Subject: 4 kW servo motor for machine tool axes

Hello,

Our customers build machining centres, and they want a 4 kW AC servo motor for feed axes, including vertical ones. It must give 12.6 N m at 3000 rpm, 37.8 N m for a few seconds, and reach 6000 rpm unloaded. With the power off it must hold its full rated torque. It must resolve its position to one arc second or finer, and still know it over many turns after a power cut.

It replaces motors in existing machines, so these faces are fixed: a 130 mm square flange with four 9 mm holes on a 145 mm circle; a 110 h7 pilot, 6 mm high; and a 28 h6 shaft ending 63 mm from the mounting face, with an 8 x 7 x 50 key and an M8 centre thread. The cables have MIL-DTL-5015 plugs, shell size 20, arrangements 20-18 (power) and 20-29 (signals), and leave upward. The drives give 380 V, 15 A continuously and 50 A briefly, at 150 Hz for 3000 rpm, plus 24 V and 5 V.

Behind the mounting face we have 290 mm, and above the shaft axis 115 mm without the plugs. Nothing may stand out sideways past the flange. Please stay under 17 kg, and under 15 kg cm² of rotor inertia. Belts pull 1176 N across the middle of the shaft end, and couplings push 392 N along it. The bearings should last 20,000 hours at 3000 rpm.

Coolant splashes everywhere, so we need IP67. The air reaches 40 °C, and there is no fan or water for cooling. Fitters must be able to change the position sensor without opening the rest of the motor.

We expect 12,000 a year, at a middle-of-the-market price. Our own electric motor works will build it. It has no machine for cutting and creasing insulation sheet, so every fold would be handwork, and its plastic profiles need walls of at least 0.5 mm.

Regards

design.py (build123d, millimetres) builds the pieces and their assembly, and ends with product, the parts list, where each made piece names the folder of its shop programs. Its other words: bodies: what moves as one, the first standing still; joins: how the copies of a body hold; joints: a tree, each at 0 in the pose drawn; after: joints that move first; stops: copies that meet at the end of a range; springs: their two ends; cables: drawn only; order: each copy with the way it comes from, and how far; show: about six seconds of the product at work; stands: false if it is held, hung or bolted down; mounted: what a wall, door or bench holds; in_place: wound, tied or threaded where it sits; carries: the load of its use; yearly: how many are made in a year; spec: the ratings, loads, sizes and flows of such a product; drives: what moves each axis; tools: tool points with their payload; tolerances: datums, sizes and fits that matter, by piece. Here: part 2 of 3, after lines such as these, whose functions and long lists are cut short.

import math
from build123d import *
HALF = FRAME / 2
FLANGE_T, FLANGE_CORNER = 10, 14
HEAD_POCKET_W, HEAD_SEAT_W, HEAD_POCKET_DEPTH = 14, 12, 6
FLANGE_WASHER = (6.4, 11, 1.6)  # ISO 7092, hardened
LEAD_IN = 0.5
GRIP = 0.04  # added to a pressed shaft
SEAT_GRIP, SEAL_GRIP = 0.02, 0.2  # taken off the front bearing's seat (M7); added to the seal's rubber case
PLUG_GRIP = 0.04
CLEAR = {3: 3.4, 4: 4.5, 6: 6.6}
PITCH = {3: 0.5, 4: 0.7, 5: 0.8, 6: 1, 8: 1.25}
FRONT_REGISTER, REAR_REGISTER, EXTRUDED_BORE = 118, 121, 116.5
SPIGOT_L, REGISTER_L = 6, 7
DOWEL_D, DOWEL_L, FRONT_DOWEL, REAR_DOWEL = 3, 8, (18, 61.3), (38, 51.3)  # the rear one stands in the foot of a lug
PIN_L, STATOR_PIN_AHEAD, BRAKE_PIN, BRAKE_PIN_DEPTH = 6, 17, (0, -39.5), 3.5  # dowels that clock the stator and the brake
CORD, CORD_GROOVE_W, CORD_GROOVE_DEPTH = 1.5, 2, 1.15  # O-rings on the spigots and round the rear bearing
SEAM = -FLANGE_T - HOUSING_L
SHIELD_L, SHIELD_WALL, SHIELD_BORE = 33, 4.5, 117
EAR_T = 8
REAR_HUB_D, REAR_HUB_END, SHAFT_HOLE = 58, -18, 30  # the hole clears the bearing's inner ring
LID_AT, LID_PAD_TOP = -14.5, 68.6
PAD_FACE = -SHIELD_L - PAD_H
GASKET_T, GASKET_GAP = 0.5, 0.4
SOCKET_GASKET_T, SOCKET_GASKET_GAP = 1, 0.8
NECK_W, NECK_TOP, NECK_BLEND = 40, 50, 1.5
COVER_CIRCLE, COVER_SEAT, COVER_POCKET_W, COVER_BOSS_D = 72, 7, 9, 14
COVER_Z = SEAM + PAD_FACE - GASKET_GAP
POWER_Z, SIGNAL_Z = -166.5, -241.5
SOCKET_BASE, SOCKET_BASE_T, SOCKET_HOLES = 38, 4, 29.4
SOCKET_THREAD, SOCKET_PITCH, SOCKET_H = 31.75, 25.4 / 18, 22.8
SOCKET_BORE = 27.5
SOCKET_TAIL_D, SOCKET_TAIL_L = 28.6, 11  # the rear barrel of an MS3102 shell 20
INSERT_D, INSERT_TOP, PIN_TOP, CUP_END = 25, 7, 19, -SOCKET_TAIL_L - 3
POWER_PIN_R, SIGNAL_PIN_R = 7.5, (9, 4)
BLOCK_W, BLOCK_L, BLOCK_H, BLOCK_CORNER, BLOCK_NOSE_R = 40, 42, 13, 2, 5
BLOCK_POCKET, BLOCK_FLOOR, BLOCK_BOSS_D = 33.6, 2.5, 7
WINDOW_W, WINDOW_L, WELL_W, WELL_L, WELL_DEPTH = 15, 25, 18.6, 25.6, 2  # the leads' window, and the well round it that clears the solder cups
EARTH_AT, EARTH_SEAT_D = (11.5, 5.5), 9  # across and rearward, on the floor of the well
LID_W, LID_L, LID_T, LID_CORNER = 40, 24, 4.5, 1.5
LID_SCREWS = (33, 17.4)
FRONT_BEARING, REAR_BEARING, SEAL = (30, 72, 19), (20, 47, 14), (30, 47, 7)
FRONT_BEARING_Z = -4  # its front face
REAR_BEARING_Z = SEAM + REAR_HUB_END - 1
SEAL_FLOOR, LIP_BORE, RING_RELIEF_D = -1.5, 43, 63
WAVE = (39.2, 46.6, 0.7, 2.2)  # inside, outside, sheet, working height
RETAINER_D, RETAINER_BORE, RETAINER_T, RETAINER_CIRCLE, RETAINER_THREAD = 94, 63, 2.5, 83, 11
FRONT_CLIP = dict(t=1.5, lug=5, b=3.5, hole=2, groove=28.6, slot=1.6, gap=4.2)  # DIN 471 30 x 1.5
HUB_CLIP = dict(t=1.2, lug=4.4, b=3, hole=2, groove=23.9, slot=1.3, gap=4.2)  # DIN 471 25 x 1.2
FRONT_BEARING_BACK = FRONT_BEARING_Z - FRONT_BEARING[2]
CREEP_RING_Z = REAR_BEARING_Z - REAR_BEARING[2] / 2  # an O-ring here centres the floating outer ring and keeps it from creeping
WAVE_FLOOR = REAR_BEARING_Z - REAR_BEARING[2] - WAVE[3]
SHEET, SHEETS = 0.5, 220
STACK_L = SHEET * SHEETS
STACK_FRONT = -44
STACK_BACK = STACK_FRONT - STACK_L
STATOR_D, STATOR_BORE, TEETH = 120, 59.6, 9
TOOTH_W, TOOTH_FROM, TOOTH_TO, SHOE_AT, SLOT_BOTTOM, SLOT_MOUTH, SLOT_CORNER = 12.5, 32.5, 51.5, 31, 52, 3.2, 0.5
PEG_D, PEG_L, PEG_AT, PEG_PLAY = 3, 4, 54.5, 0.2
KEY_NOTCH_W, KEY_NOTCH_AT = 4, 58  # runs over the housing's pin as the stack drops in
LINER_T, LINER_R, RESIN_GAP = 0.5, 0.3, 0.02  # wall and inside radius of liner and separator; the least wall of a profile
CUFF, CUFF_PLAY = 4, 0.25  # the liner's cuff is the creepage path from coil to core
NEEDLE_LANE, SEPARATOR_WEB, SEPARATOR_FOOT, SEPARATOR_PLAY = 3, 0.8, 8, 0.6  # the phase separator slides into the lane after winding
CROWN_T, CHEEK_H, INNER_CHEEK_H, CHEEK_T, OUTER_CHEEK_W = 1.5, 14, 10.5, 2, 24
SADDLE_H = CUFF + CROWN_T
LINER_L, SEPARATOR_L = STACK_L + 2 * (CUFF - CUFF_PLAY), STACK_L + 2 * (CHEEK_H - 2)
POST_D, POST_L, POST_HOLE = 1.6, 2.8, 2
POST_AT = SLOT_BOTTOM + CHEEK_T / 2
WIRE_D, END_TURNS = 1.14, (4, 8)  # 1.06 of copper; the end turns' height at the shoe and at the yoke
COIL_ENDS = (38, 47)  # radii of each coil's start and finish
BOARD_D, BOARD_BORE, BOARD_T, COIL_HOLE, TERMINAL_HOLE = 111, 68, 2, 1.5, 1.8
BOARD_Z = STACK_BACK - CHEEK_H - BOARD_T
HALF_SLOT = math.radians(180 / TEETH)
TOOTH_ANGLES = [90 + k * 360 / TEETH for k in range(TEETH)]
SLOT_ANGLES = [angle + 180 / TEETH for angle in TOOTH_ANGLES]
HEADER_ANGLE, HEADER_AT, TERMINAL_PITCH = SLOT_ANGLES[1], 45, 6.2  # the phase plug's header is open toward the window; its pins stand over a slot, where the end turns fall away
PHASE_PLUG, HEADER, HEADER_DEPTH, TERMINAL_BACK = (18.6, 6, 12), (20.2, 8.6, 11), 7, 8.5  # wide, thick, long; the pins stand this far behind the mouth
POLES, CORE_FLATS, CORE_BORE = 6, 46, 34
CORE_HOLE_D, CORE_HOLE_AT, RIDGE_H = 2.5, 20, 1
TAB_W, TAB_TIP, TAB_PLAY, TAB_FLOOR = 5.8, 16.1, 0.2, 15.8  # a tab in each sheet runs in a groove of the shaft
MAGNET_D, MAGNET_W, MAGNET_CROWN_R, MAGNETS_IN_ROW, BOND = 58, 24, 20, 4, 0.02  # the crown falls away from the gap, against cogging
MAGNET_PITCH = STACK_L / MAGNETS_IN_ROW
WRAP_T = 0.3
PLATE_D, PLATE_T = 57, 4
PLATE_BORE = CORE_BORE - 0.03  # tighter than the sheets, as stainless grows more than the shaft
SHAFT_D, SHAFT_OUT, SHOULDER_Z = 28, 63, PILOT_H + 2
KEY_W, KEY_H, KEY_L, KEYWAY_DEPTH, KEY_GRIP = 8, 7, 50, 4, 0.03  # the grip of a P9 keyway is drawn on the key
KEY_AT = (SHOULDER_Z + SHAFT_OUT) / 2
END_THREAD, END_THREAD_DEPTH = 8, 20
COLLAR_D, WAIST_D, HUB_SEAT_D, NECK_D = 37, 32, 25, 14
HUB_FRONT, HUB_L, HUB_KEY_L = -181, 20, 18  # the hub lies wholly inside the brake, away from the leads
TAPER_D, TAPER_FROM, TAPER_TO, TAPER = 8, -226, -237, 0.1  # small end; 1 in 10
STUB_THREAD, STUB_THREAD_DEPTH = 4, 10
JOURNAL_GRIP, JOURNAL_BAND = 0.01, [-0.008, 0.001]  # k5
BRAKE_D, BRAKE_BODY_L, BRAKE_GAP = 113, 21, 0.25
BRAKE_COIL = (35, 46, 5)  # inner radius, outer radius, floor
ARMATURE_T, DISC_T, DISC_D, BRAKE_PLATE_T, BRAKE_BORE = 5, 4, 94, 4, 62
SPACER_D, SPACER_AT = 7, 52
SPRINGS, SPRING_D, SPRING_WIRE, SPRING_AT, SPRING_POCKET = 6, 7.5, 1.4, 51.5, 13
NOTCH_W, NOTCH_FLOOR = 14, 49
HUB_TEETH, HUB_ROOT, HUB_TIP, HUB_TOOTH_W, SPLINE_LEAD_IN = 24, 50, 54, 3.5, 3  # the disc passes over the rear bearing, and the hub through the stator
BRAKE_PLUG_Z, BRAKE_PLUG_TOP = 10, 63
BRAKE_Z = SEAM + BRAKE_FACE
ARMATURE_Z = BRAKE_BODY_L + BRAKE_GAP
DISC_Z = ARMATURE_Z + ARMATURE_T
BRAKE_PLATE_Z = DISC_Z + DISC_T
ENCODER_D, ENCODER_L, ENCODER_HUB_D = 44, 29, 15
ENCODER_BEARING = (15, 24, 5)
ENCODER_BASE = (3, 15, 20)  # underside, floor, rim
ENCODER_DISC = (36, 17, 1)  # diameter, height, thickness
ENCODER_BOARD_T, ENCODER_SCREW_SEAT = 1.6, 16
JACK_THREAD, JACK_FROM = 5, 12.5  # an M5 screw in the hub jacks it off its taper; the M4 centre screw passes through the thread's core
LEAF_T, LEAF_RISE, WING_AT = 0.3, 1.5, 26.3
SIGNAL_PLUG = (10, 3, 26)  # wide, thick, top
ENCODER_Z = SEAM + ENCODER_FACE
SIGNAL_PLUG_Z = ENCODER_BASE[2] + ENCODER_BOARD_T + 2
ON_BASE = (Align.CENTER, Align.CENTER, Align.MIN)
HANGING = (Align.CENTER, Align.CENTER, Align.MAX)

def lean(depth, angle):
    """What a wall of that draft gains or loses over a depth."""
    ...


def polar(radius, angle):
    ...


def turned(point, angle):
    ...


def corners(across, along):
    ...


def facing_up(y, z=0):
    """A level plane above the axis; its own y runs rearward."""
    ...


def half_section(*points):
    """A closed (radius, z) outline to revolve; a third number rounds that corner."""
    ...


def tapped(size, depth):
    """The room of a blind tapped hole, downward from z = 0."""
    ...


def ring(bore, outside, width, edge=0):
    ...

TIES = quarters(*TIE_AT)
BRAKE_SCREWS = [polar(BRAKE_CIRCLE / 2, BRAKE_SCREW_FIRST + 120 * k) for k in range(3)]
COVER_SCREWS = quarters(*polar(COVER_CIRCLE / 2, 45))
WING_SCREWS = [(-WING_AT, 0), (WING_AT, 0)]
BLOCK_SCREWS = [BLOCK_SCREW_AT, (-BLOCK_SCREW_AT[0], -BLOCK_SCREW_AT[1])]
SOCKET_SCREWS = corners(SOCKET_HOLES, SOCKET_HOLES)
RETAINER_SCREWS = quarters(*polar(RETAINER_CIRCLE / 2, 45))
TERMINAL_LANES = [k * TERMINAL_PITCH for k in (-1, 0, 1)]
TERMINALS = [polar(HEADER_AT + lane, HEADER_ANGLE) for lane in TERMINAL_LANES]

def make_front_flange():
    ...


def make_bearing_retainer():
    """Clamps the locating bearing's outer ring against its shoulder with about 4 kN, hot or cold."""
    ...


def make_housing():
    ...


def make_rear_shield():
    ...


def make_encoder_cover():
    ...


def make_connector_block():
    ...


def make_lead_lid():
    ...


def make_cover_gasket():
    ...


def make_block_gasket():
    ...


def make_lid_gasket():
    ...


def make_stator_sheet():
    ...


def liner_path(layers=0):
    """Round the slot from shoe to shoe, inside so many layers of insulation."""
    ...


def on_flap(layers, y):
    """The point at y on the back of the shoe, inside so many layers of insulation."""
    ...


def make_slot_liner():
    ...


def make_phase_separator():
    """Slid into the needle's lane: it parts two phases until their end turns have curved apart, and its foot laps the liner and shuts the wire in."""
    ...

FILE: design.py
def make_tooth_insulator():
    """Lies on the end of the tooth along +x: a hollow saddle whose rounded crown laps the liners' cuffs, two cheeks, a peg below and a post for the board above."""
    nose, heel, crown_w = TOOTH_FROM - CHEEK_T, PEG_AT + PEG_D / 2 + 0.8, TOOTH_W + 2 * (LINER_T + RESIN_GAP)
    with BuildPart() as insulator:
        with BuildSketch(Plane.XY.offset(CUFF)):
            with Locations((nose, 0)):
                Rectangle(heel - nose, TOOTH_W, align=(Align.MIN, Align.CENTER))
        extrude(amount=-CUFF, taper=1)
        with BuildSketch(Plane.YZ.offset(nose + 1)) as crown:
            with Locations((0, CUFF)):
                Rectangle(crown_w, CROWN_T, align=(Align.CENTER, Align.MIN))
            fillet(crown.vertices().group_by(Axis.Y)[-1], CROWN_T - 0.2)
        extrude(amount=POST_AT - nose - 1)
        for middle, width, top in ((nose + CHEEK_T / 2, TOOTH_W, INNER_CHEEK_H), (POST_AT, OUTER_CHEEK_W, CHEEK_H)):
            with BuildSketch(Plane.XY.offset(CUFF)):
                with Locations((middle, 0)):
                    RectangleRounded(CHEEK_T, width, 0.6)
            extrude(amount=top - CUFF, taper=0.7)
        with BuildSketch():
            with Locations(((TOOTH_FROM + TOOTH_TO) / 2, 0)):
                RectangleRounded(TOOTH_TO - TOOTH_FROM, TOOTH_W - 2 * CHEEK_T, 1)
        extrude(amount=SADDLE_H - CHEEK_T, taper=1, mode=Mode.SUBTRACT)
        with Locations((POST_AT, 0, CHEEK_H)):
            Cone(POST_D / 2, POST_D / 2 - 0.1, POST_L, align=ON_BASE)
        with Locations((PEG_AT, 0)):
            Cone((PEG_D - PEG_PLAY) / 2 - 0.1, (PEG_D - PEG_PLAY) / 2, PEG_L, align=HANGING)
    return insulator.part


def make_coil():
    """The winding of the tooth along +x, about the middle of the stack, with its two ends standing rearward."""
    wall, lane, length = LINER_T + 2 * RESIN_GAP, NEEDLE_LANE / 2 + RESIN_GAP, STACK_L + 2 * SADDLE_H
    half_slot = [on_flap(1.3, -lane), liner_path(1.3)[1], liner_path(1.6)[2], (SLOT_BOTTOM - 1.6 * LINER_T, -lane)]
    side = [turned(point, 180 / TEETH) for point in half_slot]
    with BuildPart() as coil:
        for u, end_turn in zip((TOOTH_FROM + 0.1, TOOTH_TO), END_TURNS):
            with BuildSketch(Plane.YZ.offset(u)):
                RectangleRounded(2 * u * math.tan(HALF_SLOT), length + 2 * end_turn, end_turn + CROWN_T)
        loft(ruled=True)
        with BuildSketch():
            Polygon(side[0], side[1], *[(u, -v) for u, v in (side[1], side[0], side[3], side[2])], side[2], side[3], align=None)
        extrude(amount=length, both=True, mode=Mode.INTERSECT)
        with BuildSketch(Plane.YZ):
            RectangleRounded(TOOTH_W + 2 * wall, length, CROWN_T - 0.2)
        extrude(amount=SLOT_BOTTOM, mode=Mode.SUBTRACT)
        with Locations(*[(r, 0, -length / 2 - 1) for r in COIL_ENDS]):
            Cylinder(WIRE_D / 2, CHEEK_H - SADDLE_H + POST_L - 1, align=HANGING)
    return coil.part


def make_connection_board():
    with BuildPart() as board:
        with BuildSketch():
            Circle(BOARD_D / 2)
            Circle(BOARD_BORE / 2, mode=Mode.SUBTRACT)
            with Locations(*[polar(r, a) for a in TOOTH_ANGLES for r in COIL_ENDS]):
                Circle(COIL_HOLE / 2, mode=Mode.SUBTRACT)
            with Locations(*TERMINALS):
                Circle(TERMINAL_HOLE / 2, mode=Mode.SUBTRACT)
            with Locations(*[polar(POST_AT, a) for a in TOOTH_ANGLES]):
                Circle(POST_HOLE / 2, mode=Mode.SUBTRACT)
        extrude(amount=BOARD_T)
    return board.part


def make_phase_terminal():
    """One of the header's angled pins: its leg goes along +y into the board, and its blade points at the mouth, z = 0."""
    r = TERMINAL_HOLE / 2 - 0.15
    with BuildPart() as terminal:
        with Locations((0, 0, -TERMINAL_BACK)):
            Box(2 * r, 2 * r, TERMINAL_BACK - 1, align=ON_BASE)
            Box(2 * r, 2 * r, 2 * r)
        with BuildSketch(Plane.ZX):
            with Locations((-TERMINAL_BACK, 0)):
                Circle(r)
        extrude(amount=HEADER[1] / 2 + BOARD_T + 0.8)
    return terminal.part


def make_phase_socket():
    """A side-entry header, its mouth at z = 0, with a slot for the plug's key on the side away from the board."""
    width, thick, _ = PHASE_PLUG
    with BuildPart() as socket:
        Box(*HEADER, align=HANGING)
        Box(width, thick, HEADER_DEPTH, align=HANGING, mode=Mode.SUBTRACT)
        Box(1.5, thick, HEADER_DEPTH, align=(Align.CENTER, Align.MAX, Align.MAX), mode=Mode.SUBTRACT)
        with Locations(*[(lane, 0) for lane in TERMINAL_LANES]):
            add(make_phase_terminal(), mode=Mode.SUBTRACT)
    return socket.part


def make_phase_plug():
    with BuildPart() as plug:
        with Locations(Location((0, 0, -HEADER_DEPTH), (0, 0, 180))):
            add(make_plug(*PHASE_PLUG))
        with Locations(*[(lane, 0) for lane in TERMINAL_LANES]):
            add(make_phase_terminal(), mode=Mode.SUBTRACT)
    return plug.part


# ======================================================================= rotor
def shaft_outline(stock=0):
    """(radius, z) from the drive end to the encoder's taper; stock is what the ground seats have over their size."""
    end, front = (SHAFT_D - 0.01) / 2 + stock, (FRONT_BEARING[0] + JOURNAL_GRIP) / 2 + stock
    core, hub, rear = (CORE_BORE + GRIP) / 2 + stock, (HUB_SEAT_D - 0.02) / 2 + stock, (REAR_BEARING[0] + JOURNAL_GRIP) / 2 + stock
    collar_back, core_end = STACK_FRONT + PLATE_T, STACK_BACK - PLATE_T - 2
    journal_end = REAR_BEARING_Z - REAR_BEARING[2] - 1
    c = LEAD_IN
    return [(end - 1, SHAFT_OUT), (end, SHAFT_OUT - 1), (end, SHOULDER_Z), (front - 0.2, SHOULDER_Z), (front, SHOULDER_Z - 0.6), (front, FRONT_BEARING_BACK),
            (COLLAR_D / 2 - c, FRONT_BEARING_BACK), (COLLAR_D / 2, FRONT_BEARING_BACK - c), (COLLAR_D / 2, collar_back),
            (core, collar_back), (core, core_end + 1), (WAIST_D / 2, core_end - 1), (WAIST_D / 2, HUB_FRONT), (hub, HUB_FRONT),
            (hub, REAR_BEARING_Z + c), (hub - c, REAR_BEARING_Z), (rear, REAR_BEARING_Z), (rear, journal_end + c), (rear - c, journal_end),
            (NECK_D / 2, journal_end), (NECK_D / 2, TAPER_FROM + c), (NECK_D / 2 - c, TAPER_FROM),
            ((TAPER_D + TAPER * (TAPER_FROM - TAPER_TO)) / 2, TAPER_FROM), (TAPER_D / 2, TAPER_TO)]


SHAFT_GROOVES = [(FRONT_CLIP, FRONT_BEARING_Z), (HUB_CLIP, HUB_FRONT - HUB_L - HUB_CLIP["slot"])]  # each with its rear wall
TAB_GROOVE = (STACK_FRONT, STACK_BACK - PLATE_T - 4)  # centres of its ends
CENTRES = [(SHAFT_OUT, END_THREAD, END_THREAD_DEPTH, 11), (TAPER_TO, STUB_THREAD, STUB_THREAD_DEPTH, 4.8)]  # end, thread, depth, mouth of the 60 degree centre


def make_shaft():
    with BuildPart() as shaft:
        revolve(half_section((0, SHAFT_OUT), *shaft_outline(), (0, TAPER_TO)), Axis.Z)
        for clip, z in SHAFT_GROOVES:
            with Locations((0, 0, z)):
                add(ring(clip["groove"], COLLAR_D, clip["slot"]), mode=Mode.SUBTRACT)
        for z, size, depth, mouth in CENTRES:
            with Locations(Location((0, 0, z), (0 if z > 0 else 180, 0, 0))):
                add(tapped(size, depth), mode=Mode.SUBTRACT)
                Cone(1, mouth / 2, lean(mouth / 2 - 1, 60), align=HANGING, mode=Mode.SUBTRACT)
        with BuildSketch(facing_up(SHAFT_D / 2 - KEYWAY_DEPTH, KEY_AT)):
            SlotOverall(KEY_L, KEY_W, rotation=90)
        with BuildSketch(facing_up(HUB_SEAT_D / 2 - KEYWAY_DEPTH, HUB_FRONT - HUB_L / 2)):
            SlotOverall(HUB_KEY_L, KEY_W, rotation=90)
        with BuildSketch(facing_up(TAB_FLOOR, sum(TAB_GROOVE) / 2)):
            SlotCenterToCenter(TAB_GROOVE[0] - TAB_GROOVE[1], TAB_W + TAB_PLAY, rotation=90)
        extrude(amount=KEY_H, mode=Mode.SUBTRACT)
    return shaft.part


def core_outline():
    """The rotor sheet's corners: a flat for each magnet, and a ridge between each two."""
    flat, side = CORE_FLATS / 2, MAGNET_W / 2 + 0.1
    one = [(flat + RIDGE_H, -side), (flat, -side), (flat, side), (flat + RIDGE_H, side)]
    return [turned(point, 360 * k / POLES) for k in range(POLES) for point in one]


def core_bore():
    with BuildSketch() as bore:
        Circle(CORE_BORE / 2)
        with Locations((0, TAB_TIP)):
            Rectangle(TAB_W, 2, align=(Align.CENTER, Align.MIN), mode=Mode.SUBTRACT)
    return bore.sketch


def make_rotor_sheet():
    with BuildPart() as sheet:
        with BuildSketch():
            Polygon(*core_outline(), align=None)
            add(core_bore(), mode=Mode.SUBTRACT)
            with PolarLocations(CORE_HOLE_AT, POLES):
                Circle(CORE_HOLE_D / 2, mode=Mode.SUBTRACT)
        extrude(amount=SHEET)
    return sheet.part


def make_magnet():
    with BuildPart() as magnet:
        with BuildSketch():
            with Locations((MAGNET_D / 2 - MAGNET_CROWN_R, 0)):
                Circle(MAGNET_CROWN_R)
            with Locations((CORE_FLATS / 2 + BOND, 0)):
                Rectangle(MAGNET_D, MAGNET_W, align=(Align.MIN, Align.CENTER), mode=Mode.INTERSECT)
        extrude(amount=MAGNET_PITCH - BOND)
    return magnet.part


def make_magnet_wrap():
    """Tape drawn taut from crown to crown."""
    with BuildPart() as wrap:
        with BuildSketch():
            centres = RegularPolygon(MAGNET_D / 2 - MAGNET_CROWN_R, POLES, mode=Mode.PRIVATE)
            add(offset(centres, MAGNET_CROWN_R + WRAP_T, mode=Mode.PRIVATE))
            add(offset(centres, MAGNET_CROWN_R + BOND, mode=Mode.PRIVATE), mode=Mode.SUBTRACT)
        extrude(amount=STACK_L)
    return wrap.part


def make_balance_plate():
    return ring(PLATE_BORE, PLATE_D, PLATE_T, LEAD_IN)


def make_key(length):
    """DIN 6885 form A; it lies on z = 0, its length along y."""
    with BuildPart() as key:
        with BuildSketch():
            SlotOverall(length, KEY_W + KEY_GRIP, rotation=90)
        extrude(amount=KEY_H)
        chamfer(key.edges().group_by(Axis.Z)[0] + key.edges().group_by(Axis.Z)[-1], 0.3)
    return key.part


# ======================================================================= bearings, seals and clips
def make_bearing_ring(size, outer):
    """One ring of a sealed deep-groove bearing; the outer one carries the seals."""
    bore, outside, width = size
    r, big, wall, edge = bore / 2, outside / 2, 0.16 * (outside - bore), 0.6
    with BuildPart() as part:
        with BuildSketch(Plane.XZ):
            if outer:
                lip = r + wall + 0.05
                Polygon((lip, 0.3), (big - wall, 0.3), (big - wall, 0), (big - edge, 0), (big, edge), (big, width - edge), (big - edge, width), (big - wall, width),
                        (big - wall, width - 0.3), (lip, width - 0.3), (lip, width - 1.3), (big - wall, width - 1.3), (big - wall, 1.3), (lip, 1.3), align=None)
            else:
                Polygon((r, edge), (r + edge, 0), (r + wall, 0), (r + wall, width), (r + edge, width), (r, width - edge), align=None)
            with Locations(((r + big) / 2, width / 2)):
                Circle(0.3 * (big - r) + (0 if outer else 0.02), mode=Mode.ADD if outer else Mode.SUBTRACT)
        revolve(axis=Axis.Z)
    return part.part


def make_oil_seal():
    """Its open side and sprung lip face +z, the shaft end."""
    r, room, w = SEAL[0] / 2, (SEAL[1] + SEAL_GRIP - SEAL[0]) / 2, SEAL[2]
    case = [(0.93, 0), (1, 0.1), (1, 0.9), (0.93, 1), (0.76, 1), (0.72, 0.95), (0.72, 0.28)]
    lips = [(0.3, 0.28), (0.25, 0.42), (0.3, 0.56), (0.41, 0.62), (0.41, 0.7), (0.3, 0.76), (0.36, 0.88), (0.3, 0.95), (0.23, 0.95), (0, 0.72), (0.21, 0.2), (0, 0.1), (0, 0.04), (0.22, 0)]
    with BuildPart() as seal:
        revolve(half_section(*[(r + a * room, b * w) for a, b in case], *[(r + a * w, b * w) for a, b in lips]), Axis.Z)
    return seal.part


def make_o_ring(face_d, side=-1):
    """Seals on that diameter, from a groove inside it (-1) or outside it (1)."""
    with BuildPart() as o_ring:
        Torus((face_d + side * CORD_GROOVE_DEPTH) / 2, CORD / 2)
    return o_ring.part


def make_wave_washer():
    inside, outside, sheet, high = WAVE
    wave = (high - sheet) / 2
    rims = [Edge.make_spline([(*polar(d / 2, a), wave + wave * math.cos(math.radians(3 * a))) for a in range(0, 360, 10)], periodic=True) for d in (inside, outside)]
    with BuildPart() as washer:
        extrude(Face.make_surface_from_curves(*rims), amount=sheet, dir=(0, 0, 1))
    return washer.part


def make_shaft_circlip(t, lug, b, hole, groove, gap, **_):
    inner, across = groove / 2, gap / 2 + hole
    down = math.sqrt((inner + lug - hole) ** 2 - across**2)
    with BuildPart() as clip:
        with BuildSketch():
            with Locations((0, 0.2 * b)):
                Circle(inner + 0.8 * b)
            with Locations((-across, -0.6 * inner), (across, -0.6 * inner)):
                Rectangle(2 * hole, inner + lug, align=(Align.CENTER, Align.MAX))
            Circle(inner + lug, mode=Mode.INTERSECT)
            Circle(inner, mode=Mode.SUBTRACT)
            Rectangle(gap, inner + 2 * lug, align=(Align.CENTER, Align.MAX), mode=Mode.SUBTRACT)
            with Locations((-across, -down), (across, -down)):
                Circle(hole / 2, mode=Mode.SUBTRACT)
        extrude(amount=t)
    return clip.part


# ======================================================================= brake (bought complete)
SPACERS = [polar(SPACER_AT, 120 * k) for k in range(3)]
SPRING_PLACES = [polar(SPRING_AT, 45 + 360 * k / SPRINGS) for k in range(SPRINGS)]


def brake_outline(bore):
    """A brake ring, notched on top for the leads."""
    with BuildSketch() as outline:
        Circle(BRAKE_D / 2)
        Circle(bore / 2, mode=Mode.SUBTRACT)
        with Locations((0, NOTCH_FLOOR)):
            Rectangle(NOTCH_W, 20, align=(Align.CENTER, Align.MIN), mode=Mode.SUBTRACT)
    return outline.sketch


def spline_outline(play):
    with BuildSketch() as outline:
        Circle(HUB_ROOT / 2 + play)
        with PolarLocations(HUB_ROOT / 2, HUB_TEETH):
            Trapezoid(HUB_TOOTH_W + 1.4 + 2 * play, HUB_TIP - HUB_ROOT + 2 * play, 72, rotation=-90)
    return outline.sketch


def make_brake_body():
    inner, outer, floor = BRAKE_COIL
    with BuildPart() as body:
        extrude(brake_outline(REAR_HUB_D), amount=BRAKE_BODY_L)
        chamfer(body.edges().group_by(Axis.Z)[0].filter_by(GeomType.CIRCLE), LEAD_IN)
        with Locations(BRAKE_PIN):
            Cylinder(DOWEL_D / 2 + 0.05, floor - 1, align=ON_BASE, mode=Mode.SUBTRACT)
        with Locations((0, 0, floor)):
            add(ring(2 * inner, 2 * outer, BRAKE_BODY_L), mode=Mode.SUBTRACT)
        with Locations(*[(x, y, BRAKE_BODY_L) for x, y in SPRING_PLACES]):
            Hole(SPRING_D / 2 + 0.15, SPRING_POCKET)
        with Locations(*[(x, y, BRAKE_BODY_L) for x, y in SPACERS]):
            Hole(4 / 2, 9)
        with Locations(*BRAKE_SCREWS):
            Cylinder(4 / 2, 9, align=ON_BASE, mode=Mode.SUBTRACT)
    return body.part


def make_brake_coil():
    inner, outer, floor = BRAKE_COIL
    return ring(2 * inner, 2 * outer, BRAKE_BODY_L - floor - 0.5)


def make_brake_armature():
    with BuildPart() as armature:
        extrude(brake_outline(BRAKE_BORE), amount=ARMATURE_T)
        with BuildSketch():
            with PolarLocations(SPACER_AT + SPACER_D / 2, 3):
                SlotCenterToCenter(SPACER_D, SPACER_D + 0.1)
        extrude(amount=ARMATURE_T, mode=Mode.SUBTRACT)
    return armature.part


def make_brake_disc():
    with BuildPart() as disc:
        Cylinder(DISC_D / 2, DISC_T, align=ON_BASE)
        extrude(spline_outline(0.05), amount=DISC_T, mode=Mode.SUBTRACT)
        with Locations((0, 0, DISC_T)):
            Cone(HUB_ROOT / 2 - 0.2, HUB_ROOT / 2 + 0.8, 1, align=HANGING, mode=Mode.SUBTRACT)
    return disc.part


def make_brake_plate():
    with BuildPart() as plate:
        extrude(brake_outline(BRAKE_BORE), amount=BRAKE_PLATE_T)
        with Locations(*[(x, y, BRAKE_PLATE_T) for x, y in SPACERS]):
            CounterSinkHole(4 / 2, 4, counter_sink_angle=90)
    return plate.part


def make_brake_spacer():
    """A guide sleeve with its countersunk screw."""
    length = BRAKE_PLATE_Z - BRAKE_BODY_L
    top = length + BRAKE_PLATE_T
    with BuildPart() as spacer:
        revolve(half_section((0, -7), (2, -7), (2, 0), (SPACER_D / 2, 0), (SPACER_D / 2, length), (2, length), (2, top - 2), (4, top), (0, top)), Axis.Z)
        with BuildSketch(Plane.XY.offset(top)):
            RegularPolygon(1.25, 6, major_radius=False)
        extrude(amount=-1.8, mode=Mode.SUBTRACT)
    return spacer.part


def make_brake_spring():
    return ring(SPRING_D - 2 * SPRING_WIRE, SPRING_D, SPRING_POCKET + BRAKE_GAP)


def make_brake_hub():
    with BuildPart() as hub:
        extrude(spline_outline(0), amount=HUB_L)
        revolve(half_section((HUB_ROOT / 2 - 0.5, 0), (HUB_TIP / 2 + 0.5, 0), (HUB_TIP / 2 + 0.5, SPLINE_LEAD_IN)), Axis.Z, mode=Mode.SUBTRACT)
        Hole(HUB_SEAT_D / 2)
        chamfer([e for e in hub.edges().filter_by(GeomType.CIRCLE) if e.radius < HUB_SEAT_D / 2 + 0.1], LEAD_IN)
        Box(KEY_W + KEY_GRIP + 0.02, HUB_SEAT_D / 2 + KEY_H - KEYWAY_DEPTH + 0.3, HUB_L, align=(Align.CENTER, Align.MIN, Align.MIN), mode=Mode.SUBTRACT)
    return hub.part


def make_plug_socket(width, thick, height, depth):
    """A wire-to-board header, open upward, with a slot for the plug's key."""
    with BuildPart() as socket:
        Box(width + 1.6, thick + 1, height, align=ON_BASE)
        with Locations((0, 0, height)):
            Box(width, thick, depth, align=HANGING, mode=Mode.SUBTRACT)
            Box(1.5, thick, depth, align=(Align.CENTER, Align.MIN, Align.MAX), mode=Mode.SUBTRACT)
    return socket.part


def make_plug(width, thick, height):
    with BuildPart() as plug:
        Box(width + PLUG_GRIP, thick + PLUG_GRIP, height, align=ON_BASE)
        chamfer(plug.edges().group_by(Axis.Z)[0], 0.3)
        Box(1.4, thick / 2 + 0.5, height, align=(Align.CENTER, Align.MIN, Align.MIN))
    return plug.part


# ======================================================================= encoder (bought complete; z rearward)
def make_encoder_base():
    under, floor, rim = ENCODER_BASE
    r, bore = ENCODER_D / 2, ENCODER_BEARING[1] / 2
    with BuildPart() as base:
        revolve(half_section((bore, under), (r, under), (r, rim), (r - 2.5, rim), (r - 2.5, floor), (bore, floor)), Axis.Z)
        with Locations((0, 18, LEAF_RISE + LEAF_T), (0, -18, LEAF_RISE + LEAF_T)):
            Cylinder(2.5, under - LEAF_RISE - LEAF_T, align=ON_BASE)
        with Locations((0, -16, floor)):
            Cylinder(2.3, 1.4, align=ON_BASE)  # the lamp's lens
    return base.part


def make_encoder_leaf():
    knee, r = ENCODER_D / 2 - 1, WING_AT + 3.1
    with BuildPart() as leaf:
        with BuildSketch(Plane.XZ):
            middle = [(-r, 0), (-knee - 1.5, 0), (-knee, LEAF_RISE), (knee, LEAF_RISE), (knee + 1.5, 0), (r, 0)]
            Polygon(*middle, *[(x, z + LEAF_T) for x, z in middle[::-1]], align=None)
        extrude(amount=knee, both=True)
        with BuildSketch():
            Circle(knee)
            SlotOverall(2 * r, 8)
            Circle(15, mode=Mode.SUBTRACT)
            with Locations(*WING_SCREWS):
                Circle(CLEAR[3] / 2, mode=Mode.SUBTRACT)
        extrude(amount=3, mode=Mode.INTERSECT)
    return leaf.part


def make_encoder_hub():
    r, seat, mouth = ENCODER_HUB_D / 2, ENCODER_DISC[1], 2
    bore = lambda z: (TAPER_D + TAPER * (ENCODER_Z - z - TAPER_TO)) / 2
    with BuildPart() as hub:
        revolve(half_section((bore(mouth), mouth), (r, mouth), (r, seat - 1.5), (11, seat - 1.5), (11, seat), (r, seat), (r, seat + 2), (4, seat + 2),
                             (4, ENCODER_SCREW_SEAT), (JACK_THREAD / 2, ENCODER_SCREW_SEAT), (JACK_THREAD / 2, JACK_FROM), (bore(JACK_FROM), JACK_FROM)), Axis.Z)
    return hub.part


def make_encoder_board():
    with BuildPart() as board:
        add(ring(10, ENCODER_D - 2.2, ENCODER_BOARD_T))
        with Locations((0, -16)):
            Box(6, 5, 1.2, align=HANGING)
        with Locations((0, 0, ENCODER_BOARD_T)):
            for x, y, across, along, high in ((-12, 0, 7, 7, 1.4), (12, 3, 4, 5, 1.6), (0, -12, 5, 5, 1), (11, -7, 3, 6, 2.5), (-9, 10, 3, 3, 1)):
                with Locations((x, y)):  # processor, line driver, turn counter, capacitor, regulator
                    Box(across, along, high, align=ON_BASE)
    return board.part


def make_encoder_cap():
    rim = ENCODER_BASE[2]
    r = ENCODER_D / 2
    with BuildPart() as cap:
        revolve(half_section((r - 1, rim), (r, rim), (r, ENCODER_L - 1), (r - 1, ENCODER_L), (4.5, ENCODER_L), (4.5, ENCODER_L - 1), (r - 1, ENCODER_L - 1)), Axis.Z)
        with Locations((0, r, rim)):
            Box(SIGNAL_PLUG[0] + 3, 8, 6.5, align=ON_BASE, mode=Mode.SUBTRACT)
    return cap.part


# ======================================================================= receptacles, screws and lug (bought)
POWER_PINS = [polar(POWER_PIN_R, 90 + 45 * k) for k in range(8)] + [(0, 0)]  # the phases lie in a line along the motor
SIGNAL_PINS = [polar(SIGNAL_PIN_R[0], 30 * k) for k in range(12)] + [polar(SIGNAL_PIN_R[1], 90 + 72 * k) for k in range(5)]
LARGE_PIN_D, SMALL_PIN_D = 2.4, 1.6  # contact sizes 12 and 16
PHASE_PINS, EARTH_PIN, BRAKE_PINS = (0, 8, 4), 5, (1, 3)  # contacts B, I, F; G; C, E
LARGE_PINS = [POWER_PINS[k] for k in PHASE_PINS]
SMALL_PINS = [pin for pin in POWER_PINS if pin not in LARGE_PINS]


def socket_base():
    with BuildSketch() as base:
        RectangleRounded(SOCKET_BASE, SOCKET_BASE, 3)
        with Locations(*SOCKET_SCREWS):
            Circle(1.6, mode=Mode.SUBTRACT)
    return base.sketch


def insert_bead():
    """The collar that keeps the insert in the shell."""
    return ring(INSERT_D - 1, INSERT_D + 1.6, 3)


def make_receptacle_shell():
    crest, root, start, turns = SOCKET_THREAD / 2, SOCKET_THREAD / 2 - 0.75, SOCKET_BASE_T + 3.2, 10
    thread = [(r, start + (k + part) * SOCKET_PITCH) for k in range(turns) for r, part in ((root, 0), (crest, 0.42), (crest, 0.58))]
    with BuildPart() as shell:
        extrude(socket_base(), amount=SOCKET_BASE_T)
        fillet([e for e in shell.faces().sort_by(Axis.Z)[-1].outer_wire().edges()], 0.4)
        revolve(half_section((0, -SOCKET_TAIL_L), (SOCKET_TAIL_D / 2, -SOCKET_TAIL_L), (SOCKET_TAIL_D / 2, 1), (root, 1), *thread,
                             (root, start + turns * SOCKET_PITCH), (root + 0.2, SOCKET_H - 0.9), (root - 0.3, SOCKET_H), (0, SOCKET_H)), Axis.Z)
        Hole(INSERT_D / 2)
        add(insert_bead(), mode=Mode.SUBTRACT)
        with Locations((0, 0, INSERT_TOP)):
            Cylinder(SOCKET_BORE / 2, SOCKET_H, align=ON_BASE, mode=Mode.SUBTRACT)
            with Locations((0, SOCKET_BORE / 2)):
                Box(2, 2, SOCKET_H - INSERT_TOP - 2, align=ON_BASE)  # polarising key
    return shell.part


def make_receptacle_insert(*groups):
    """Each group is (places, contact diameter)."""
    with BuildPart() as insert:
        with BuildSketch(Plane.XY.offset(-SOCKET_TAIL_L)):
            Circle(INSERT_D / 2)
            for pins, pin_d in groups:
                with Locations(*pins):
                    Circle(pin_d / 2, mode=Mode.SUBTRACT)
        extrude(amount=SOCKET_TAIL_L + INSERT_TOP)
        add(insert_bead())
    return insert.part


def make_contact(d):
    with BuildPart() as contact:
        revolve(half_section((0, CUP_END), (d / 2 + 0.4, CUP_END), (d / 2 + 0.4, -SOCKET_TAIL_L), (d / 2, -SOCKET_TAIL_L), (d / 2, INSERT_TOP),
                             (d / 2 + 0.4, INSERT_TOP), (d / 2 + 0.4, INSERT_TOP + 0.8), (d / 2, INSERT_TOP + 0.8), (d / 2, PIN_TOP - d / 3), (d / 5, PIN_TOP), (0, PIN_TOP)), Axis.Z)
    return contact.part


def make_receptacle_gasket():
    with BuildPart() as gasket:
        extrude(socket_base(), amount=SOCKET_GASKET_T)
        Hole(SOCKET_TAIL_D / 2 + 0.2)
    return gasket.part


def make_cap_screw(size, length, washer=0, low=False):
    """A socket cap screw (DIN 7984 if its head is low), bare or with a captive spring washer; z = 0 bears on the work."""
    head, high, key = ({6: (10, 4, 4)} if low else {3: (5.5, 3, 2.5), 4: (7, 4, 3), 6: (10, 6, 5)})[size]
    tip, edge, top, end = 0.6 * PITCH[size], size / 10, washer + high, washer - length
    collar = [(head / 2, 0), (head / 2, washer - 0.2), (head / 2 - 0.4, washer - 0.2), (head / 2 - 0.4, washer)] if washer else []
    with BuildPart() as screw:
        revolve(half_section((0, end), (size / 2 - tip, end), (size / 2, end + tip), (size / 2, 0), *collar, (head / 2, washer), (head / 2, top - edge), (head / 2 - edge, top), (0, top)), Axis.Z)
        with BuildSketch(Plane.XY.offset(top)):
            RegularPolygon(key / 2, 6, major_radius=False)
        extrude(amount=-0.55 * high, mode=Mode.SUBTRACT)
    return screw.part


def make_countersunk_screw(size, length):
    """ISO 10642; it hangs from z = 0."""
    head, tip = 1.12 * size, 0.6 * PITCH[size]
    with BuildPart() as screw:
        revolve(half_section((0, -length), (size / 2 - tip, -length), (size / 2, tip - length), (size / 2, size / 2 - head), (head, 0), (0, 0)), Axis.Z)
        with BuildSketch():
            RegularPolygon(size / 3, 6, major_radius=False)
        extrude(amount=-0.44 * size, mode=Mode.SUBTRACT)
    return screw.part

def make_button_screw(size, length):
    """ISO 7380; z = 0 bears on the work."""
    head, high, key = {4: (7.6, 2.2, 2.5)}[size]
    tip = 0.6 * PITCH[size]
    with BuildPart() as screw:
        revolve(half_section((0, -length), (size / 2 - tip, -length), (size / 2, tip - length), (size / 2, 0), (head / 2, 0), (head / 2, high, 0.85 * high), (0, high)), Axis.Z)
        with BuildSketch(Plane.XY.offset(high)):
            RegularPolygon(key / 2, 6, major_radius=False)
        extrude(amount=-0.6 * high, mode=Mode.SUBTRACT)
    return screw.part


WASHER_T, SPRING_WASHER_T, SEALING_WASHER = 1, 1.6, (4.9, 8.6)


def make_pan_screw(size, length, washer=WASHER_T):
    """A cross-recessed pan head screw, bare or with a captive spring washer; z = 0 bears on the work."""
    head, high = {3: (5.6, 2.4), 4: (8, 3.1)}[size]
    tip, top, end = 0.6 * PITCH[size], washer + high, washer - length
    collar = [(head / 2 + 0.2, 0), (head / 2 + 0.2, washer - 0.2), (head / 2 - 0.4, washer - 0.2), (head / 2 - 0.4, washer)] if washer else []
    with BuildPart() as screw:
        revolve(half_section((0, end), (size / 2 - tip, end), (size / 2, end + tip), (size / 2, 0), *collar, (head / 2, washer), (head / 2, top), (0, top)), Axis.Z)
        fillet(screw.edges().group_by(Axis.Z)[-1], 0.55 * high)
        with BuildSketch(Plane.XY.offset(top)):
            Rectangle(size, size / 4)
            Rectangle(size / 4, size)
        extrude(amount=-0.6 * high, mode=Mode.SUBTRACT)
    return screw.part


LUG_T, LUG_REACH, LUG_DROP, LUG_D = 0.8, 6.4, 6.5, 4


def make_earth_lug():
    """A bare ring terminal, angled by 90 degrees, whose barrel hangs on its -x side."""
    leg = LUG_REACH - LUG_D / 2
    with BuildPart() as lug:
        with BuildSketch():
            Circle(4)
            Rectangle(leg + LUG_T, 3, align=(Align.MAX, Align.CENTER))
            Circle(2.15, mode=Mode.SUBTRACT)
        extrude(amount=LUG_T)
        with Locations((-leg, 0)):
            Box(LUG_T, 3, 2, align=(Align.MAX, Align.CENTER, Align.MAX))
        with BuildSketch(Plane.XY.offset(-LUG_DROP)):
            with Locations((-LUG_REACH, 0)):
                Circle(LUG_D / 2)
                Circle(1.2, mode=Mode.SUBTRACT)
        extrude(amount=5)
    return lug.part


def make_dowel(length):
    with BuildPart() as dowel:
        Cylinder(DOWEL_D / 2, length, align=ON_BASE)
        chamfer(dowel.edges().filter_by(GeomType.CIRCLE), 0.3)
    return dowel.part


# ======================================================================= places
MOTOR = Plane.YZ.location * Pos(0, HALF, 0)  # the motor's frame in the product's: shaft along +x, axis HALF above the floor
REARWARD = Rot(0, 180, 0)
UPRIGHT = Rot(-90, 0, 0)


def at(z, x=0, y=0):
    return MOTOR * Pos(x, y, z)


def on_top(y, z, x=0):
    return at(z, x, y) * UPRIGHT


BLOCK = on_top(HALF + GASKET_GAP, POWER_Z)
POWER_SOCKET = BLOCK * Pos(0, 0, BLOCK_H + SOCKET_GASKET_GAP)
SIGNAL_SOCKET = on_top(NECK_TOP + SOCKET_GASKET_GAP, SIGNAL_Z)
LID = on_top(LID_PAD_TOP + GASKET_GAP, SEAM + LID_AT)
PHASE_SOCKET = at(BOARD_Z - HEADER[1] / 2) * Rot(0, 0, HEADER_ANGLE) * Pos(HEADER_AT, -TERMINAL_BACK) * Rot(90, 0, 0)
BRAKE = at(BRAKE_Z)
ENCODER = at(ENCODER_Z) * REARWARD
EARTH = on_top(HALF - WELL_DEPTH, POWER_Z - EARTH_AT[1], EARTH_AT[0])
SQUEEZED = Pos(0, 0, -(GASKET_T + GASKET_GAP) / 2)  # a gasket under a joint face
SIGNAL_SOCKET_Y, SIGNAL_SOCKET_H, PLUG_DEPTH, BRAKE_SOCKET_H, BRAKE_PLUG = 14, 6, 4.5, 7, (8, 4)

if __name__ == "__main__":
    stator_sheet, rotor_sheet, insulator, liner, coil, magnet = make_stator_sheet(), make_rotor_sheet(), make_tooth_insulator(), make_slot_liner(), make_coil(), make_magnet()
    plate, terminal, spacer, spring, dowel = make_balance_plate(), make_phase_terminal(), make_brake_spacer(), make_brake_spring(), make_dowel(DOWEL_L)
    separator, pin, retainer_screw, flange_washer = make_phase_separator(), make_dowel(PIN_L), make_button_screw(4, 12), ring(*FLANGE_WASHER)
    shell, socket_gasket, large_pin, small_pin = make_receptacle_shell(), make_receptacle_gasket(), make_contact(LARGE_PIN_D), make_contact(SMALL_PIN_D)
    front_screw, rear_screw, m4_screw, cover_screw, block_screw = make_cap_screw(6, 30, low=True), make_cap_screw(6, 20, SPRING_WASHER_T), make_cap_screw(4, 12), make_cap_screw(3, 12), make_countersunk_screw(3, 8)
    pan_screw, washer_screw, wing_screw = make_pan_screw(3, 10, 0), make_pan_screw(3, 12), make_pan_screw(3, 6)
    seal_washer, encoder_bearing = ring(*SEALING_WASHER, WASHER_T), ring(ENCODER_BEARING[0] + 0.04, *ENCODER_BEARING[1:], 0.3)
    assembly = Compound(children=[
        at(SEAM) * make_housing(),  # Housing-1
        at(0) * make_front_flange(),  # Front flange-1
        at(SEAM) * make_rear_shield(),  # Rear shield-1
        at(COVER_Z) * make_encoder_cover(),  # Encoder cover-1
        BLOCK * make_connector_block(),  # Connector block-1
        LID * make_lead_lid(),  # Lead lid-1
        at(SEAM + PAD_FACE) * SQUEEZED * make_cover_gasket(),  # Cover gasket-1
        BLOCK * SQUEEZED * make_block_gasket(),  # Block gasket-1
        LID * SQUEEZED * make_lid_gasket(),  # Lid gasket-1
        *[at(STACK_FRONT - (k + 1) * SHEET) * stator_sheet for k in range(SHEETS)],  # Stator lamination
        *[at(STACK_FRONT - (STACK_L + LINER_L) / 2) * Rot(0, 0, a) * liner for a in SLOT_ANGLES],  # Slot liner
        *[at(STACK_FRONT - (STACK_L + SEPARATOR_L) / 2) * Rot(0, 0, a) * separator for a in SLOT_ANGLES],  # Phase separator
        *[at(STACK_FRONT) * Rot(0, 0, a) * insulator for a in TOOTH_ANGLES],  # Tooth insulator
        *[at(STACK_BACK) * Rot(0, 0, a) * Rot(180, 0, 0) * insulator for a in TOOTH_ANGLES],  # Tooth insulator
        *[at(STACK_FRONT - STACK_L / 2) * Rot(0, 0, a) * coil for a in TOOTH_ANGLES],  # Stator coil
        at(BOARD_Z) * make_connection_board(),  # Connection board-1
        PHASE_SOCKET * make_phase_socket(),  # Phase socket-1
        *[PHASE_SOCKET * Pos(lane, 0) * terminal for lane in TERMINAL_LANES],  # Phase terminal
        PHASE_SOCKET * make_phase_plug(),  # Phase plug-1
        on_top(KEY_NOTCH_AT + 0.5, POWER_Z + STATOR_PIN_AHEAD) * pin,  # Clocking pin-1
        at(BRAKE_Z - BRAKE_PIN_DEPTH + LEAD_IN, *BRAKE_PIN) * pin,  # Clocking pin-2
        at(0) * make_shaft(),  # Shaft-1
        *[at(STACK_FRONT - (k + 1) * SHEET) * rotor_sheet for k in range(SHEETS)],  # Rotor lamination
        *[at(STACK_FRONT - (row + 1) * MAGNET_PITCH + BOND / 2) * Rot(0, 0, 360 * k / POLES) * magnet for row in range(MAGNETS_IN_ROW) for k in range(POLES)],  # Rotor magnet
        at(STACK_BACK) * make_magnet_wrap(),  # Magnet wrap-1
        *[at(z) * plate for z in (STACK_FRONT, STACK_BACK - PLATE_T)],  # Balance plate
        on_top(SHAFT_D / 2 - KEYWAY_DEPTH, KEY_AT) * make_key(KEY_L),  # Output key-1
        on_top(HUB_SEAT_D / 2 - KEYWAY_DEPTH, HUB_FRONT - HUB_L / 2) * make_key(HUB_KEY_L),  # Hub key-1
        at(FRONT_BEARING_BACK) * make_bearing_ring(FRONT_BEARING, True),  # Front bearing outer ring-1
        at(FRONT_BEARING_BACK) * make_bearing_ring(FRONT_BEARING, False),  # Front bearing inner ring-1
        at(REAR_BEARING_Z - REAR_BEARING[2]) * make_bearing_ring(REAR_BEARING, True),  # Rear bearing outer ring-1
        at(REAR_BEARING_Z - REAR_BEARING[2]) * make_bearing_ring(REAR_BEARING, False),  # Rear bearing inner ring-1
        at(FRONT_BEARING_BACK - RETAINER_T) * make_bearing_retainer(),  # Bearing retainer-1
        *[at(FRONT_BEARING_BACK - RETAINER_T, x, y) * REARWARD * retainer_screw for x, y in RETAINER_SCREWS],  # Retainer screw
        at(CREEP_RING_Z) * make_o_ring(REAR_BEARING[1], 1),  # Bearing O-ring-1
        at(FRONT_BEARING_Z) * make_shaft_circlip(**FRONT_CLIP),  # Bearing circlip-1
        at(HUB_FRONT - HUB_L - HUB_CLIP["t"]) * make_shaft_circlip(**HUB_CLIP),  # Hub circlip-1
        at(WAVE_FLOOR) * make_wave_washer(),  # Wave washer-1
        at(SEAL_FLOOR) * make_oil_seal(),  # Oil seal-1
        at(-FLANGE_T - SPIGOT_L / 2) * make_o_ring(FRONT_REGISTER),  # Front O-ring-1
        at(SEAM + SPIGOT_L / 2) * make_o_ring(REAR_REGISTER),  # Rear O-ring-1
        *[at(z - DOWEL_L / 2, *place) * dowel for z, place in ((-FLANGE_T, FRONT_DOWEL), (SEAM, REAR_DOWEL))],  # Dowel
        *[at(-HEAD_POCKET_DEPTH, x, y) * flange_washer for x, y in TIES],  # Flange washer
        *[at(FLANGE_WASHER[2] - HEAD_POCKET_DEPTH, x, y) * front_screw for x, y in TIES],  # Flange screw
        *[at(SEAM - EAR_T, x, y) * REARWARD * rear_screw for x, y in TIES],  # Shield screw
        BRAKE * make_brake_body(),  # Brake body-1
        BRAKE * Pos(0, 0, BRAKE_COIL[2]) * make_brake_coil(),  # Brake coil-1
        BRAKE * Pos(0, 0, ARMATURE_Z) * make_brake_armature(),  # Brake armature-1
        BRAKE * Pos(0, 0, DISC_Z) * make_brake_disc(),  # Brake disc-1
        BRAKE * Pos(0, 0, BRAKE_PLATE_Z) * make_brake_plate(),  # Brake plate-1
        *[BRAKE * Pos(x, y, BRAKE_BODY_L) * spacer for x, y in SPACERS],  # Brake spacer
        *[BRAKE * Pos(x, y, BRAKE_BODY_L - SPRING_POCKET) * spring for x, y in SPRING_PLACES],  # Brake spring
        on_top(NOTCH_FLOOR, BRAKE_Z + BRAKE_PLUG_Z) * make_plug_socket(*BRAKE_PLUG, BRAKE_SOCKET_H, PLUG_DEPTH),  # Brake socket-1
        on_top(NOTCH_FLOOR + BRAKE_SOCKET_H - PLUG_DEPTH, BRAKE_Z + BRAKE_PLUG_Z) * make_plug(*BRAKE_PLUG, BRAKE_PLUG_TOP - NOTCH_FLOOR - BRAKE_SOCKET_H + PLUG_DEPTH),  # Brake plug-1
        at(HUB_FRONT - HUB_L) * make_brake_hub(),  # Brake hub-1
        *[at(SEAM - SHIELD_L - WASHER_T, x, y) * seal_washer for x, y in BRAKE_SCREWS],  # Sealing washer
        *[at(SEAM - SHIELD_L - WASHER_T, x, y) * REARWARD * m4_screw for x, y in BRAKE_SCREWS],  # Brake screw
        ENCODER * make_encoder_base(),  # Encoder base-1
        ENCODER * make_encoder_leaf(),  # Encoder leaf-1
        *[ENCODER * Pos(0, 0, z) * encoder_bearing for z in (ENCODER_BASE[0], ENCODER_BASE[1] - ENCODER_BEARING[2])],  # Encoder bearing
        ENCODER * make_encoder_hub(),  # Encoder hub-1
        ENCODER * Pos(0, 0, ENCODER_DISC[1]) * ring(ENCODER_HUB_D, ENCODER_DISC[0], ENCODER_DISC[2]),  # Encoder disc-1
        ENCODER * Pos(0, 0, ENCODER_BASE[2]) * make_encoder_board(),  # Encoder board-1
        ENCODER * make_encoder_cap(),  # Encoder cap-1
        on_top(SIGNAL_SOCKET_Y, ENCODER_Z - SIGNAL_PLUG_Z) * make_plug_socket(*SIGNAL_PLUG[:2], SIGNAL_SOCKET_H, PLUG_DEPTH),  # Encoder socket-1
        on_top(SIGNAL_SOCKET_Y + SIGNAL_SOCKET_H - PLUG_DEPTH, ENCODER_Z - SIGNAL_PLUG_Z) * make_plug(*SIGNAL_PLUG[:2], SIGNAL_PLUG[2] - SIGNAL_SOCKET_Y - SIGNAL_SOCKET_H + PLUG_DEPTH),  # Encoder plug-1
        ENCODER * Pos(0, 0, ENCODER_SCREW_SEAT) * m4_screw,  # Centre screw-1
        *[ENCODER * Pos(x, y, LEAF_T) * wing_screw for x, y in WING_SCREWS],  # Wing screw
        *[at(COVER_Z - COVER_SEAT, x, y) * REARWARD * cover_screw for x, y in COVER_SCREWS],  # Cover screw
        *[BLOCK * Pos(x, y, BLOCK_FLOOR) * block_screw for x, y in BLOCK_SCREWS],  # Block screw
        EARTH * make_earth_lug(),  # Earth lug-1
        EARTH * Pos(0, 0, LUG_T) * make_pan_screw(4, 6),  # Earth screw-1
        *[place * Pos(0, 0, -(SOCKET_GASKET_T + SOCKET_GASKET_GAP) / 2) * socket_gasket for place in (POWER_SOCKET, SIGNAL_SOCKET)],  # Receptacle gasket
        POWER_SOCKET * shell,  # Power receptacle-1
        POWER_SOCKET * make_receptacle_insert((LARGE_PINS, LARGE_PIN_D), (SMALL_PINS, SMALL_PIN_D)),  # Power insert-1
        *[POWER_SOCKET * Pos(x, y) * large_pin for x, y in LARGE_PINS],  # Phase contact
        *[POWER_SOCKET * Pos(x, y) * small_pin for x, y in SMALL_PINS],  # Power contact
        SIGNAL_SOCKET * shell,  # Signal receptacle-1
        SIGNAL_SOCKET * make_receptacle_insert((SIGNAL_PINS, SMALL_PIN_D)),  # Signal insert-1
        *[SIGNAL_SOCKET * Pos(x, y) * small_pin for x, y in SIGNAL_PINS],  # Signal contact
        *[POWER_SOCKET * Pos(x, y, SOCKET_BASE_T) * pan_screw for x, y in SOCKET_SCREWS],  # Power receptacle screw
        *[SIGNAL_SOCKET * Pos(x, y, SOCKET_BASE_T) * washer_screw for x, y in SOCKET_SCREWS],  # Signal receptacle screw
        *[LID * Pos(x, y, LID_T) * pan_screw for x, y in corners(*LID_SCREWS)],  # Lid screw
    ])


# ======================================================================= product
FRONT, REAR, UP = [1, 0, 0], [-1, 0, 0], [0, 0, 1]
BRAKE_UNIT = "spring-applied servo holding brake 16 N m, 24 V 23 W, 113 x 35, with 2-pole socket"
ENCODER_UNIT = "optical absolute encoder 23 bit multi-turn, 5 V, 44 mm, 1:10 taper bore with M5 back-off thread, leaf coupling"
HEADER_UNIT = "keyed 3-pole side-entry power header, 6.2 mm pitch, 600 V 20 A, class F"
POWER_UNIT = "box receptacle MS3102 20-18P, 9 pins, 500 V 23 A, IP67"
SIGNAL_UNIT = "box receptacle MS3102 20-29P, 17 pins, IP67"
BLACK, OLIVE = "#1b1b1d paint", "#3b4229 paint"


def copies(name, count, first=1):
    return [f"{name}-{k}" for k in range(first, first + count)]


def spot(x, y, z):
    """A point of the motor's frame, in the product's."""
    return [z, x, HALF + y]


def way(x, y, z):
    return [z, x, y]


def made(folder, material, finish, **more):
    return {"folder": folder, "material": material, "finish": finish, **more}


def bought(name, material, finish, grams, **more):
    return {"bought": name, "material": material, "finish": finish, "grams": grams, **more}


def thread(size, start, end, male=False):
    return {"male": male, "d": size, "pitch": PITCH[size], "from": list(start), "to": list(end)}


def pan_screw_entry(size, length, grams):
    return bought(f"pan head screw M{size} x {length} with captive spring washer (SEMS)", "steel", "zinc steel", grams, threads=[thread(size, (0, 0, 0), (0, 0, WASHER_T - length), True)])


def put(names, side, travel):
    return {"put": [names] if isinstance(names, str) else names, "from": side, "travel": travel}


def lead(d, finish, *points):
    return {"d": d, "finish": finish, "through": [["frame", spot(*p), way(*w)] for p, w in points]}


STATOR_SHEETS, ROTOR_SHEETS = copies("Stator lamination", SHEETS), copies("Rotor lamination", SHEETS)
MAGNETS, COILS = copies("Rotor magnet", POLES * MAGNETS_IN_ROW), copies("Stator coil", TEETH)
LINERS, SEPARATORS = copies("Slot liner", TEETH), copies("Phase separator", TEETH)
BRAKE_PARTS = ["Brake body-1", "Brake coil-1", "Brake armature-1", "Brake disc-1", "Brake plate-1", "Brake socket-1", *copies("Brake spacer", 3), *copies("Brake spring", SPRINGS)]
ENCODER_PARTS = ["Encoder base-1", "Encoder leaf-1", "Encoder hub-1", "Encoder disc-1", "Encoder board-1", "Encoder cap-1", "Encoder socket-1", *copies("Encoder bearing", 2)]
POWER_PARTS = ["Power receptacle-1", "Power insert-1", *copies("Phase contact", len(LARGE_PINS)), *copies("Power contact", len(SMALL_PINS))]
SIGNAL_PARTS = ["Signal receptacle-1", "Signal insert-1", *copies("Signal contact", len(SIGNAL_PINS))]

# Rails, all from the servo drive in its cabinet:
#   380 V three-phase, 13.5 A rated, 44 A peak for seconds: power contacts B, I, F -> three 2 mm2 leads -> phase plug -> connection board -> 9 coils in star, three paths
#   earth: power contact G -> 2 mm2 lead -> ring lug on its own screw in the bare housing; bare joint faces and screw seats bond the other metal
#   24 V DC, 1 A, from the brake relay: power contacts C, E -> two 0.5 mm2 leads -> brake plug -> brake coil
#   5 V DC, 0.15 A, and a 3.6 V battery: seven signal contacts (5 V, 0 V, data pair, battery pair, shield) -> encoder plug -> encoder board
#   The cabinet holds the breaker, the drive's overload trip and the stop button, which takes the torque off and drops the brake relay.
#   Each receptacle comes as a harness, soldered on the bench, with contacts and lug crimped on; sleeves and lacing cord aren't drawn
#   The phase plug is wider than the way past the lug: its contacts pass the window singly, and click into it outside the open rear end, U nearest the shaft.
#   The phase and earth leads are too short to reach the shaft; the brake leads' slack lies under the lid. All are insulated with ETFE (150 C).
UPWARD, DOWNWARD, FORWARD = (0, 1, 0), (0, -1, 0), (0, 0, 1)
POWER_LEAD, BRAKE_LEAD, SIGNAL_LEAD, BRAKE_BEND, SIGNAL_LOOP_R = 2.3, 1.4, 1, 4.5, 24.3
POWER_CUPS = [(x, HALF + GASKET_GAP + BLOCK_H + SOCKET_GASKET_GAP + CUP_END, POWER_Z - y) for x, y in POWER_PINS]
SIGNAL_CUPS = [(x, NECK_TOP + SOCKET_GASKET_GAP + CUP_END, SIGNAL_Z - y) for x, y in SIGNAL_PINS]
PLUG_Z, LOOP_TOP, RUN_Y = BRAKE_Z + BRAKE_PLUG_Z, 74, NOTCH_FLOOR + 4.5
LEAD_Z, RIM_GAP = BOARD_Z - HEADER[1] / 2, (BOARD_D + STATOR_D) / 4  # the leads' plane behind the board, and the middle of the gap round it


def clockwise(radius, angle, z):
    """A point of a lead that runs round the axis, and its heading."""
    return (*polar(radius, angle), z), (*polar(1, angle - 90), 0)


def over_rim(angle, z, slope):
    """A point of a lead that runs clockwise in the gap round the board, and gains in z by that slope."""
    return (*polar(RIM_GAP, angle), z), (*polar(1, angle - 90), slope)


PHASE_WAYS = [
    [((-14, 43, LEAD_Z), (0.9, 0.45, 0)), ((0, 57, LEAD_Z + 0.3), UPWARD)],
    [((-22, 46.5, LEAD_Z), (0.7, 0.7, 0)), over_rim(99, POWER_Z - 3, 0.5)],
    [((-33.5, 43.5, LEAD_Z + 0.5), (0.55, 0.8, 0.2)), over_rim(116, POWER_Z - 1, 1), over_rim(99, POWER_Z + 7, 0.1)],
]
BRAKE_WAYS = [
    [((-5.3, RUN_Y, POWER_Z - 10.3), FORWARD), ((-5.3, RUN_Y + 5, POWER_Z - 5.3), UPWARD)],
    [((-2.6, RUN_Y + 0.5, POWER_Z - 13), (0, 0.25, 1)), ((-3.5, 61.3, POWER_Z - 3.3), (-0.25, 0.05, 1)), ((-4.8, 61.4, POWER_Z + 1), (-0.25, 0.05, 1))],
]


def phase_lead(lane, between, pin, colour):
    """From the plug on the board, up through the window."""
    start = (*turned((HEADER_AT + lane, HEADER_DEPTH - PHASE_PLUG[2] - TERMINAL_BACK), HEADER_ANGLE), LEAD_Z), (*polar(1, HEADER_ANGLE - 90), 0)
    return lead(POWER_LEAD, f"{colour} plastic", start, *between, (POWER_CUPS[pin], UPWARD))


def earth_lead():
    """From the lug, in a loop that lets the receptacle lie aside while the earth screw is driven."""
    x, y, z = EARTH_AT[0] - LUG_REACH, HALF - WELL_DEPTH - LUG_DROP, POWER_Z - EARTH_AT[1]
    cup = POWER_CUPS[EARTH_PIN]
    return lead(POWER_LEAD, "green plastic", ((x, y, z), DOWNWARD), ((x + 7.5, y - 7.5, z - 1.5), (1, 0, -0.2)), ((23, 49, z - 2.3), (1, 0, 0.1)),
                ((*polar(RIM_GAP, 57), z + 5.5), FORWARD), ((*polar(RIM_GAP, 66), cup[2] + 1.5), (*polar(1, 156), 0)), ((12.3, 55.5, cup[2] + 0.2), (-1, 0, -0.1)),
                ((cup[0], 62.5, cup[2]), UPWARD), (cup, UPWARD))


def brake_lead(x, between, pin):
    """From the plug over a loop under the lid, along the brake's notch, and up through the window."""
    turn = PLUG_Z + 2 * BRAKE_BEND
    return lead(BRAKE_LEAD, "yellow plastic", ((x, BRAKE_PLUG_TOP, PLUG_Z), UPWARD), ((x, LOOP_TOP - BRAKE_BEND, PLUG_Z), UPWARD), ((x, LOOP_TOP, PLUG_Z + BRAKE_BEND), FORWARD),
                ((x, LOOP_TOP - BRAKE_BEND, turn), DOWNWARD), ((x, RUN_Y + BRAKE_BEND, turn), DOWNWARD), ((x, RUN_Y, turn + BRAKE_BEND), FORWARD), *between, (POWER_CUPS[pin], UPWARD))


def signal_lead(k, colour):
    """From the plug once round the encoder, and up to its contact."""
    x, y, z, lane = 1.25 * (3 - k), SIGNAL_PLUG[2], ENCODER_Z - SIGNAL_PLUG_Z, ENCODER_Z - SIGNAL_PLUG_Z + 1.1 * (k - 3)
    return lead(SIGNAL_LEAD, f"{colour} plastic", ((x, y, z), UPWARD), ((x + 4, y + 4, (z + lane) / 2), (1, 0, (lane - z) / 8)), ((14.3, 22, lane), (0.55, -0.83, 0)),
                *[clockwise(SIGNAL_LOOP_R, angle, lane) for angle in range(30, -211, -40)], ((-13, 24, lane), (0.6, 0.8, 0)), (SIGNAL_CUPS[k], UPWARD))


CABLES = [
    *[phase_lead(*phase) for phase in zip(TERMINAL_LANES, PHASE_WAYS, PHASE_PINS, ("red", "white", "blue"))],
    earth_lead(),
    *[brake_lead(*wire) for wire in zip((-2, 2), BRAKE_WAYS, BRAKE_PINS)],
    *[signal_lead(k, colour) for k, colour in enumerate(("red", "black", "blue", "white", "brown", "orange", "grey"))],
]
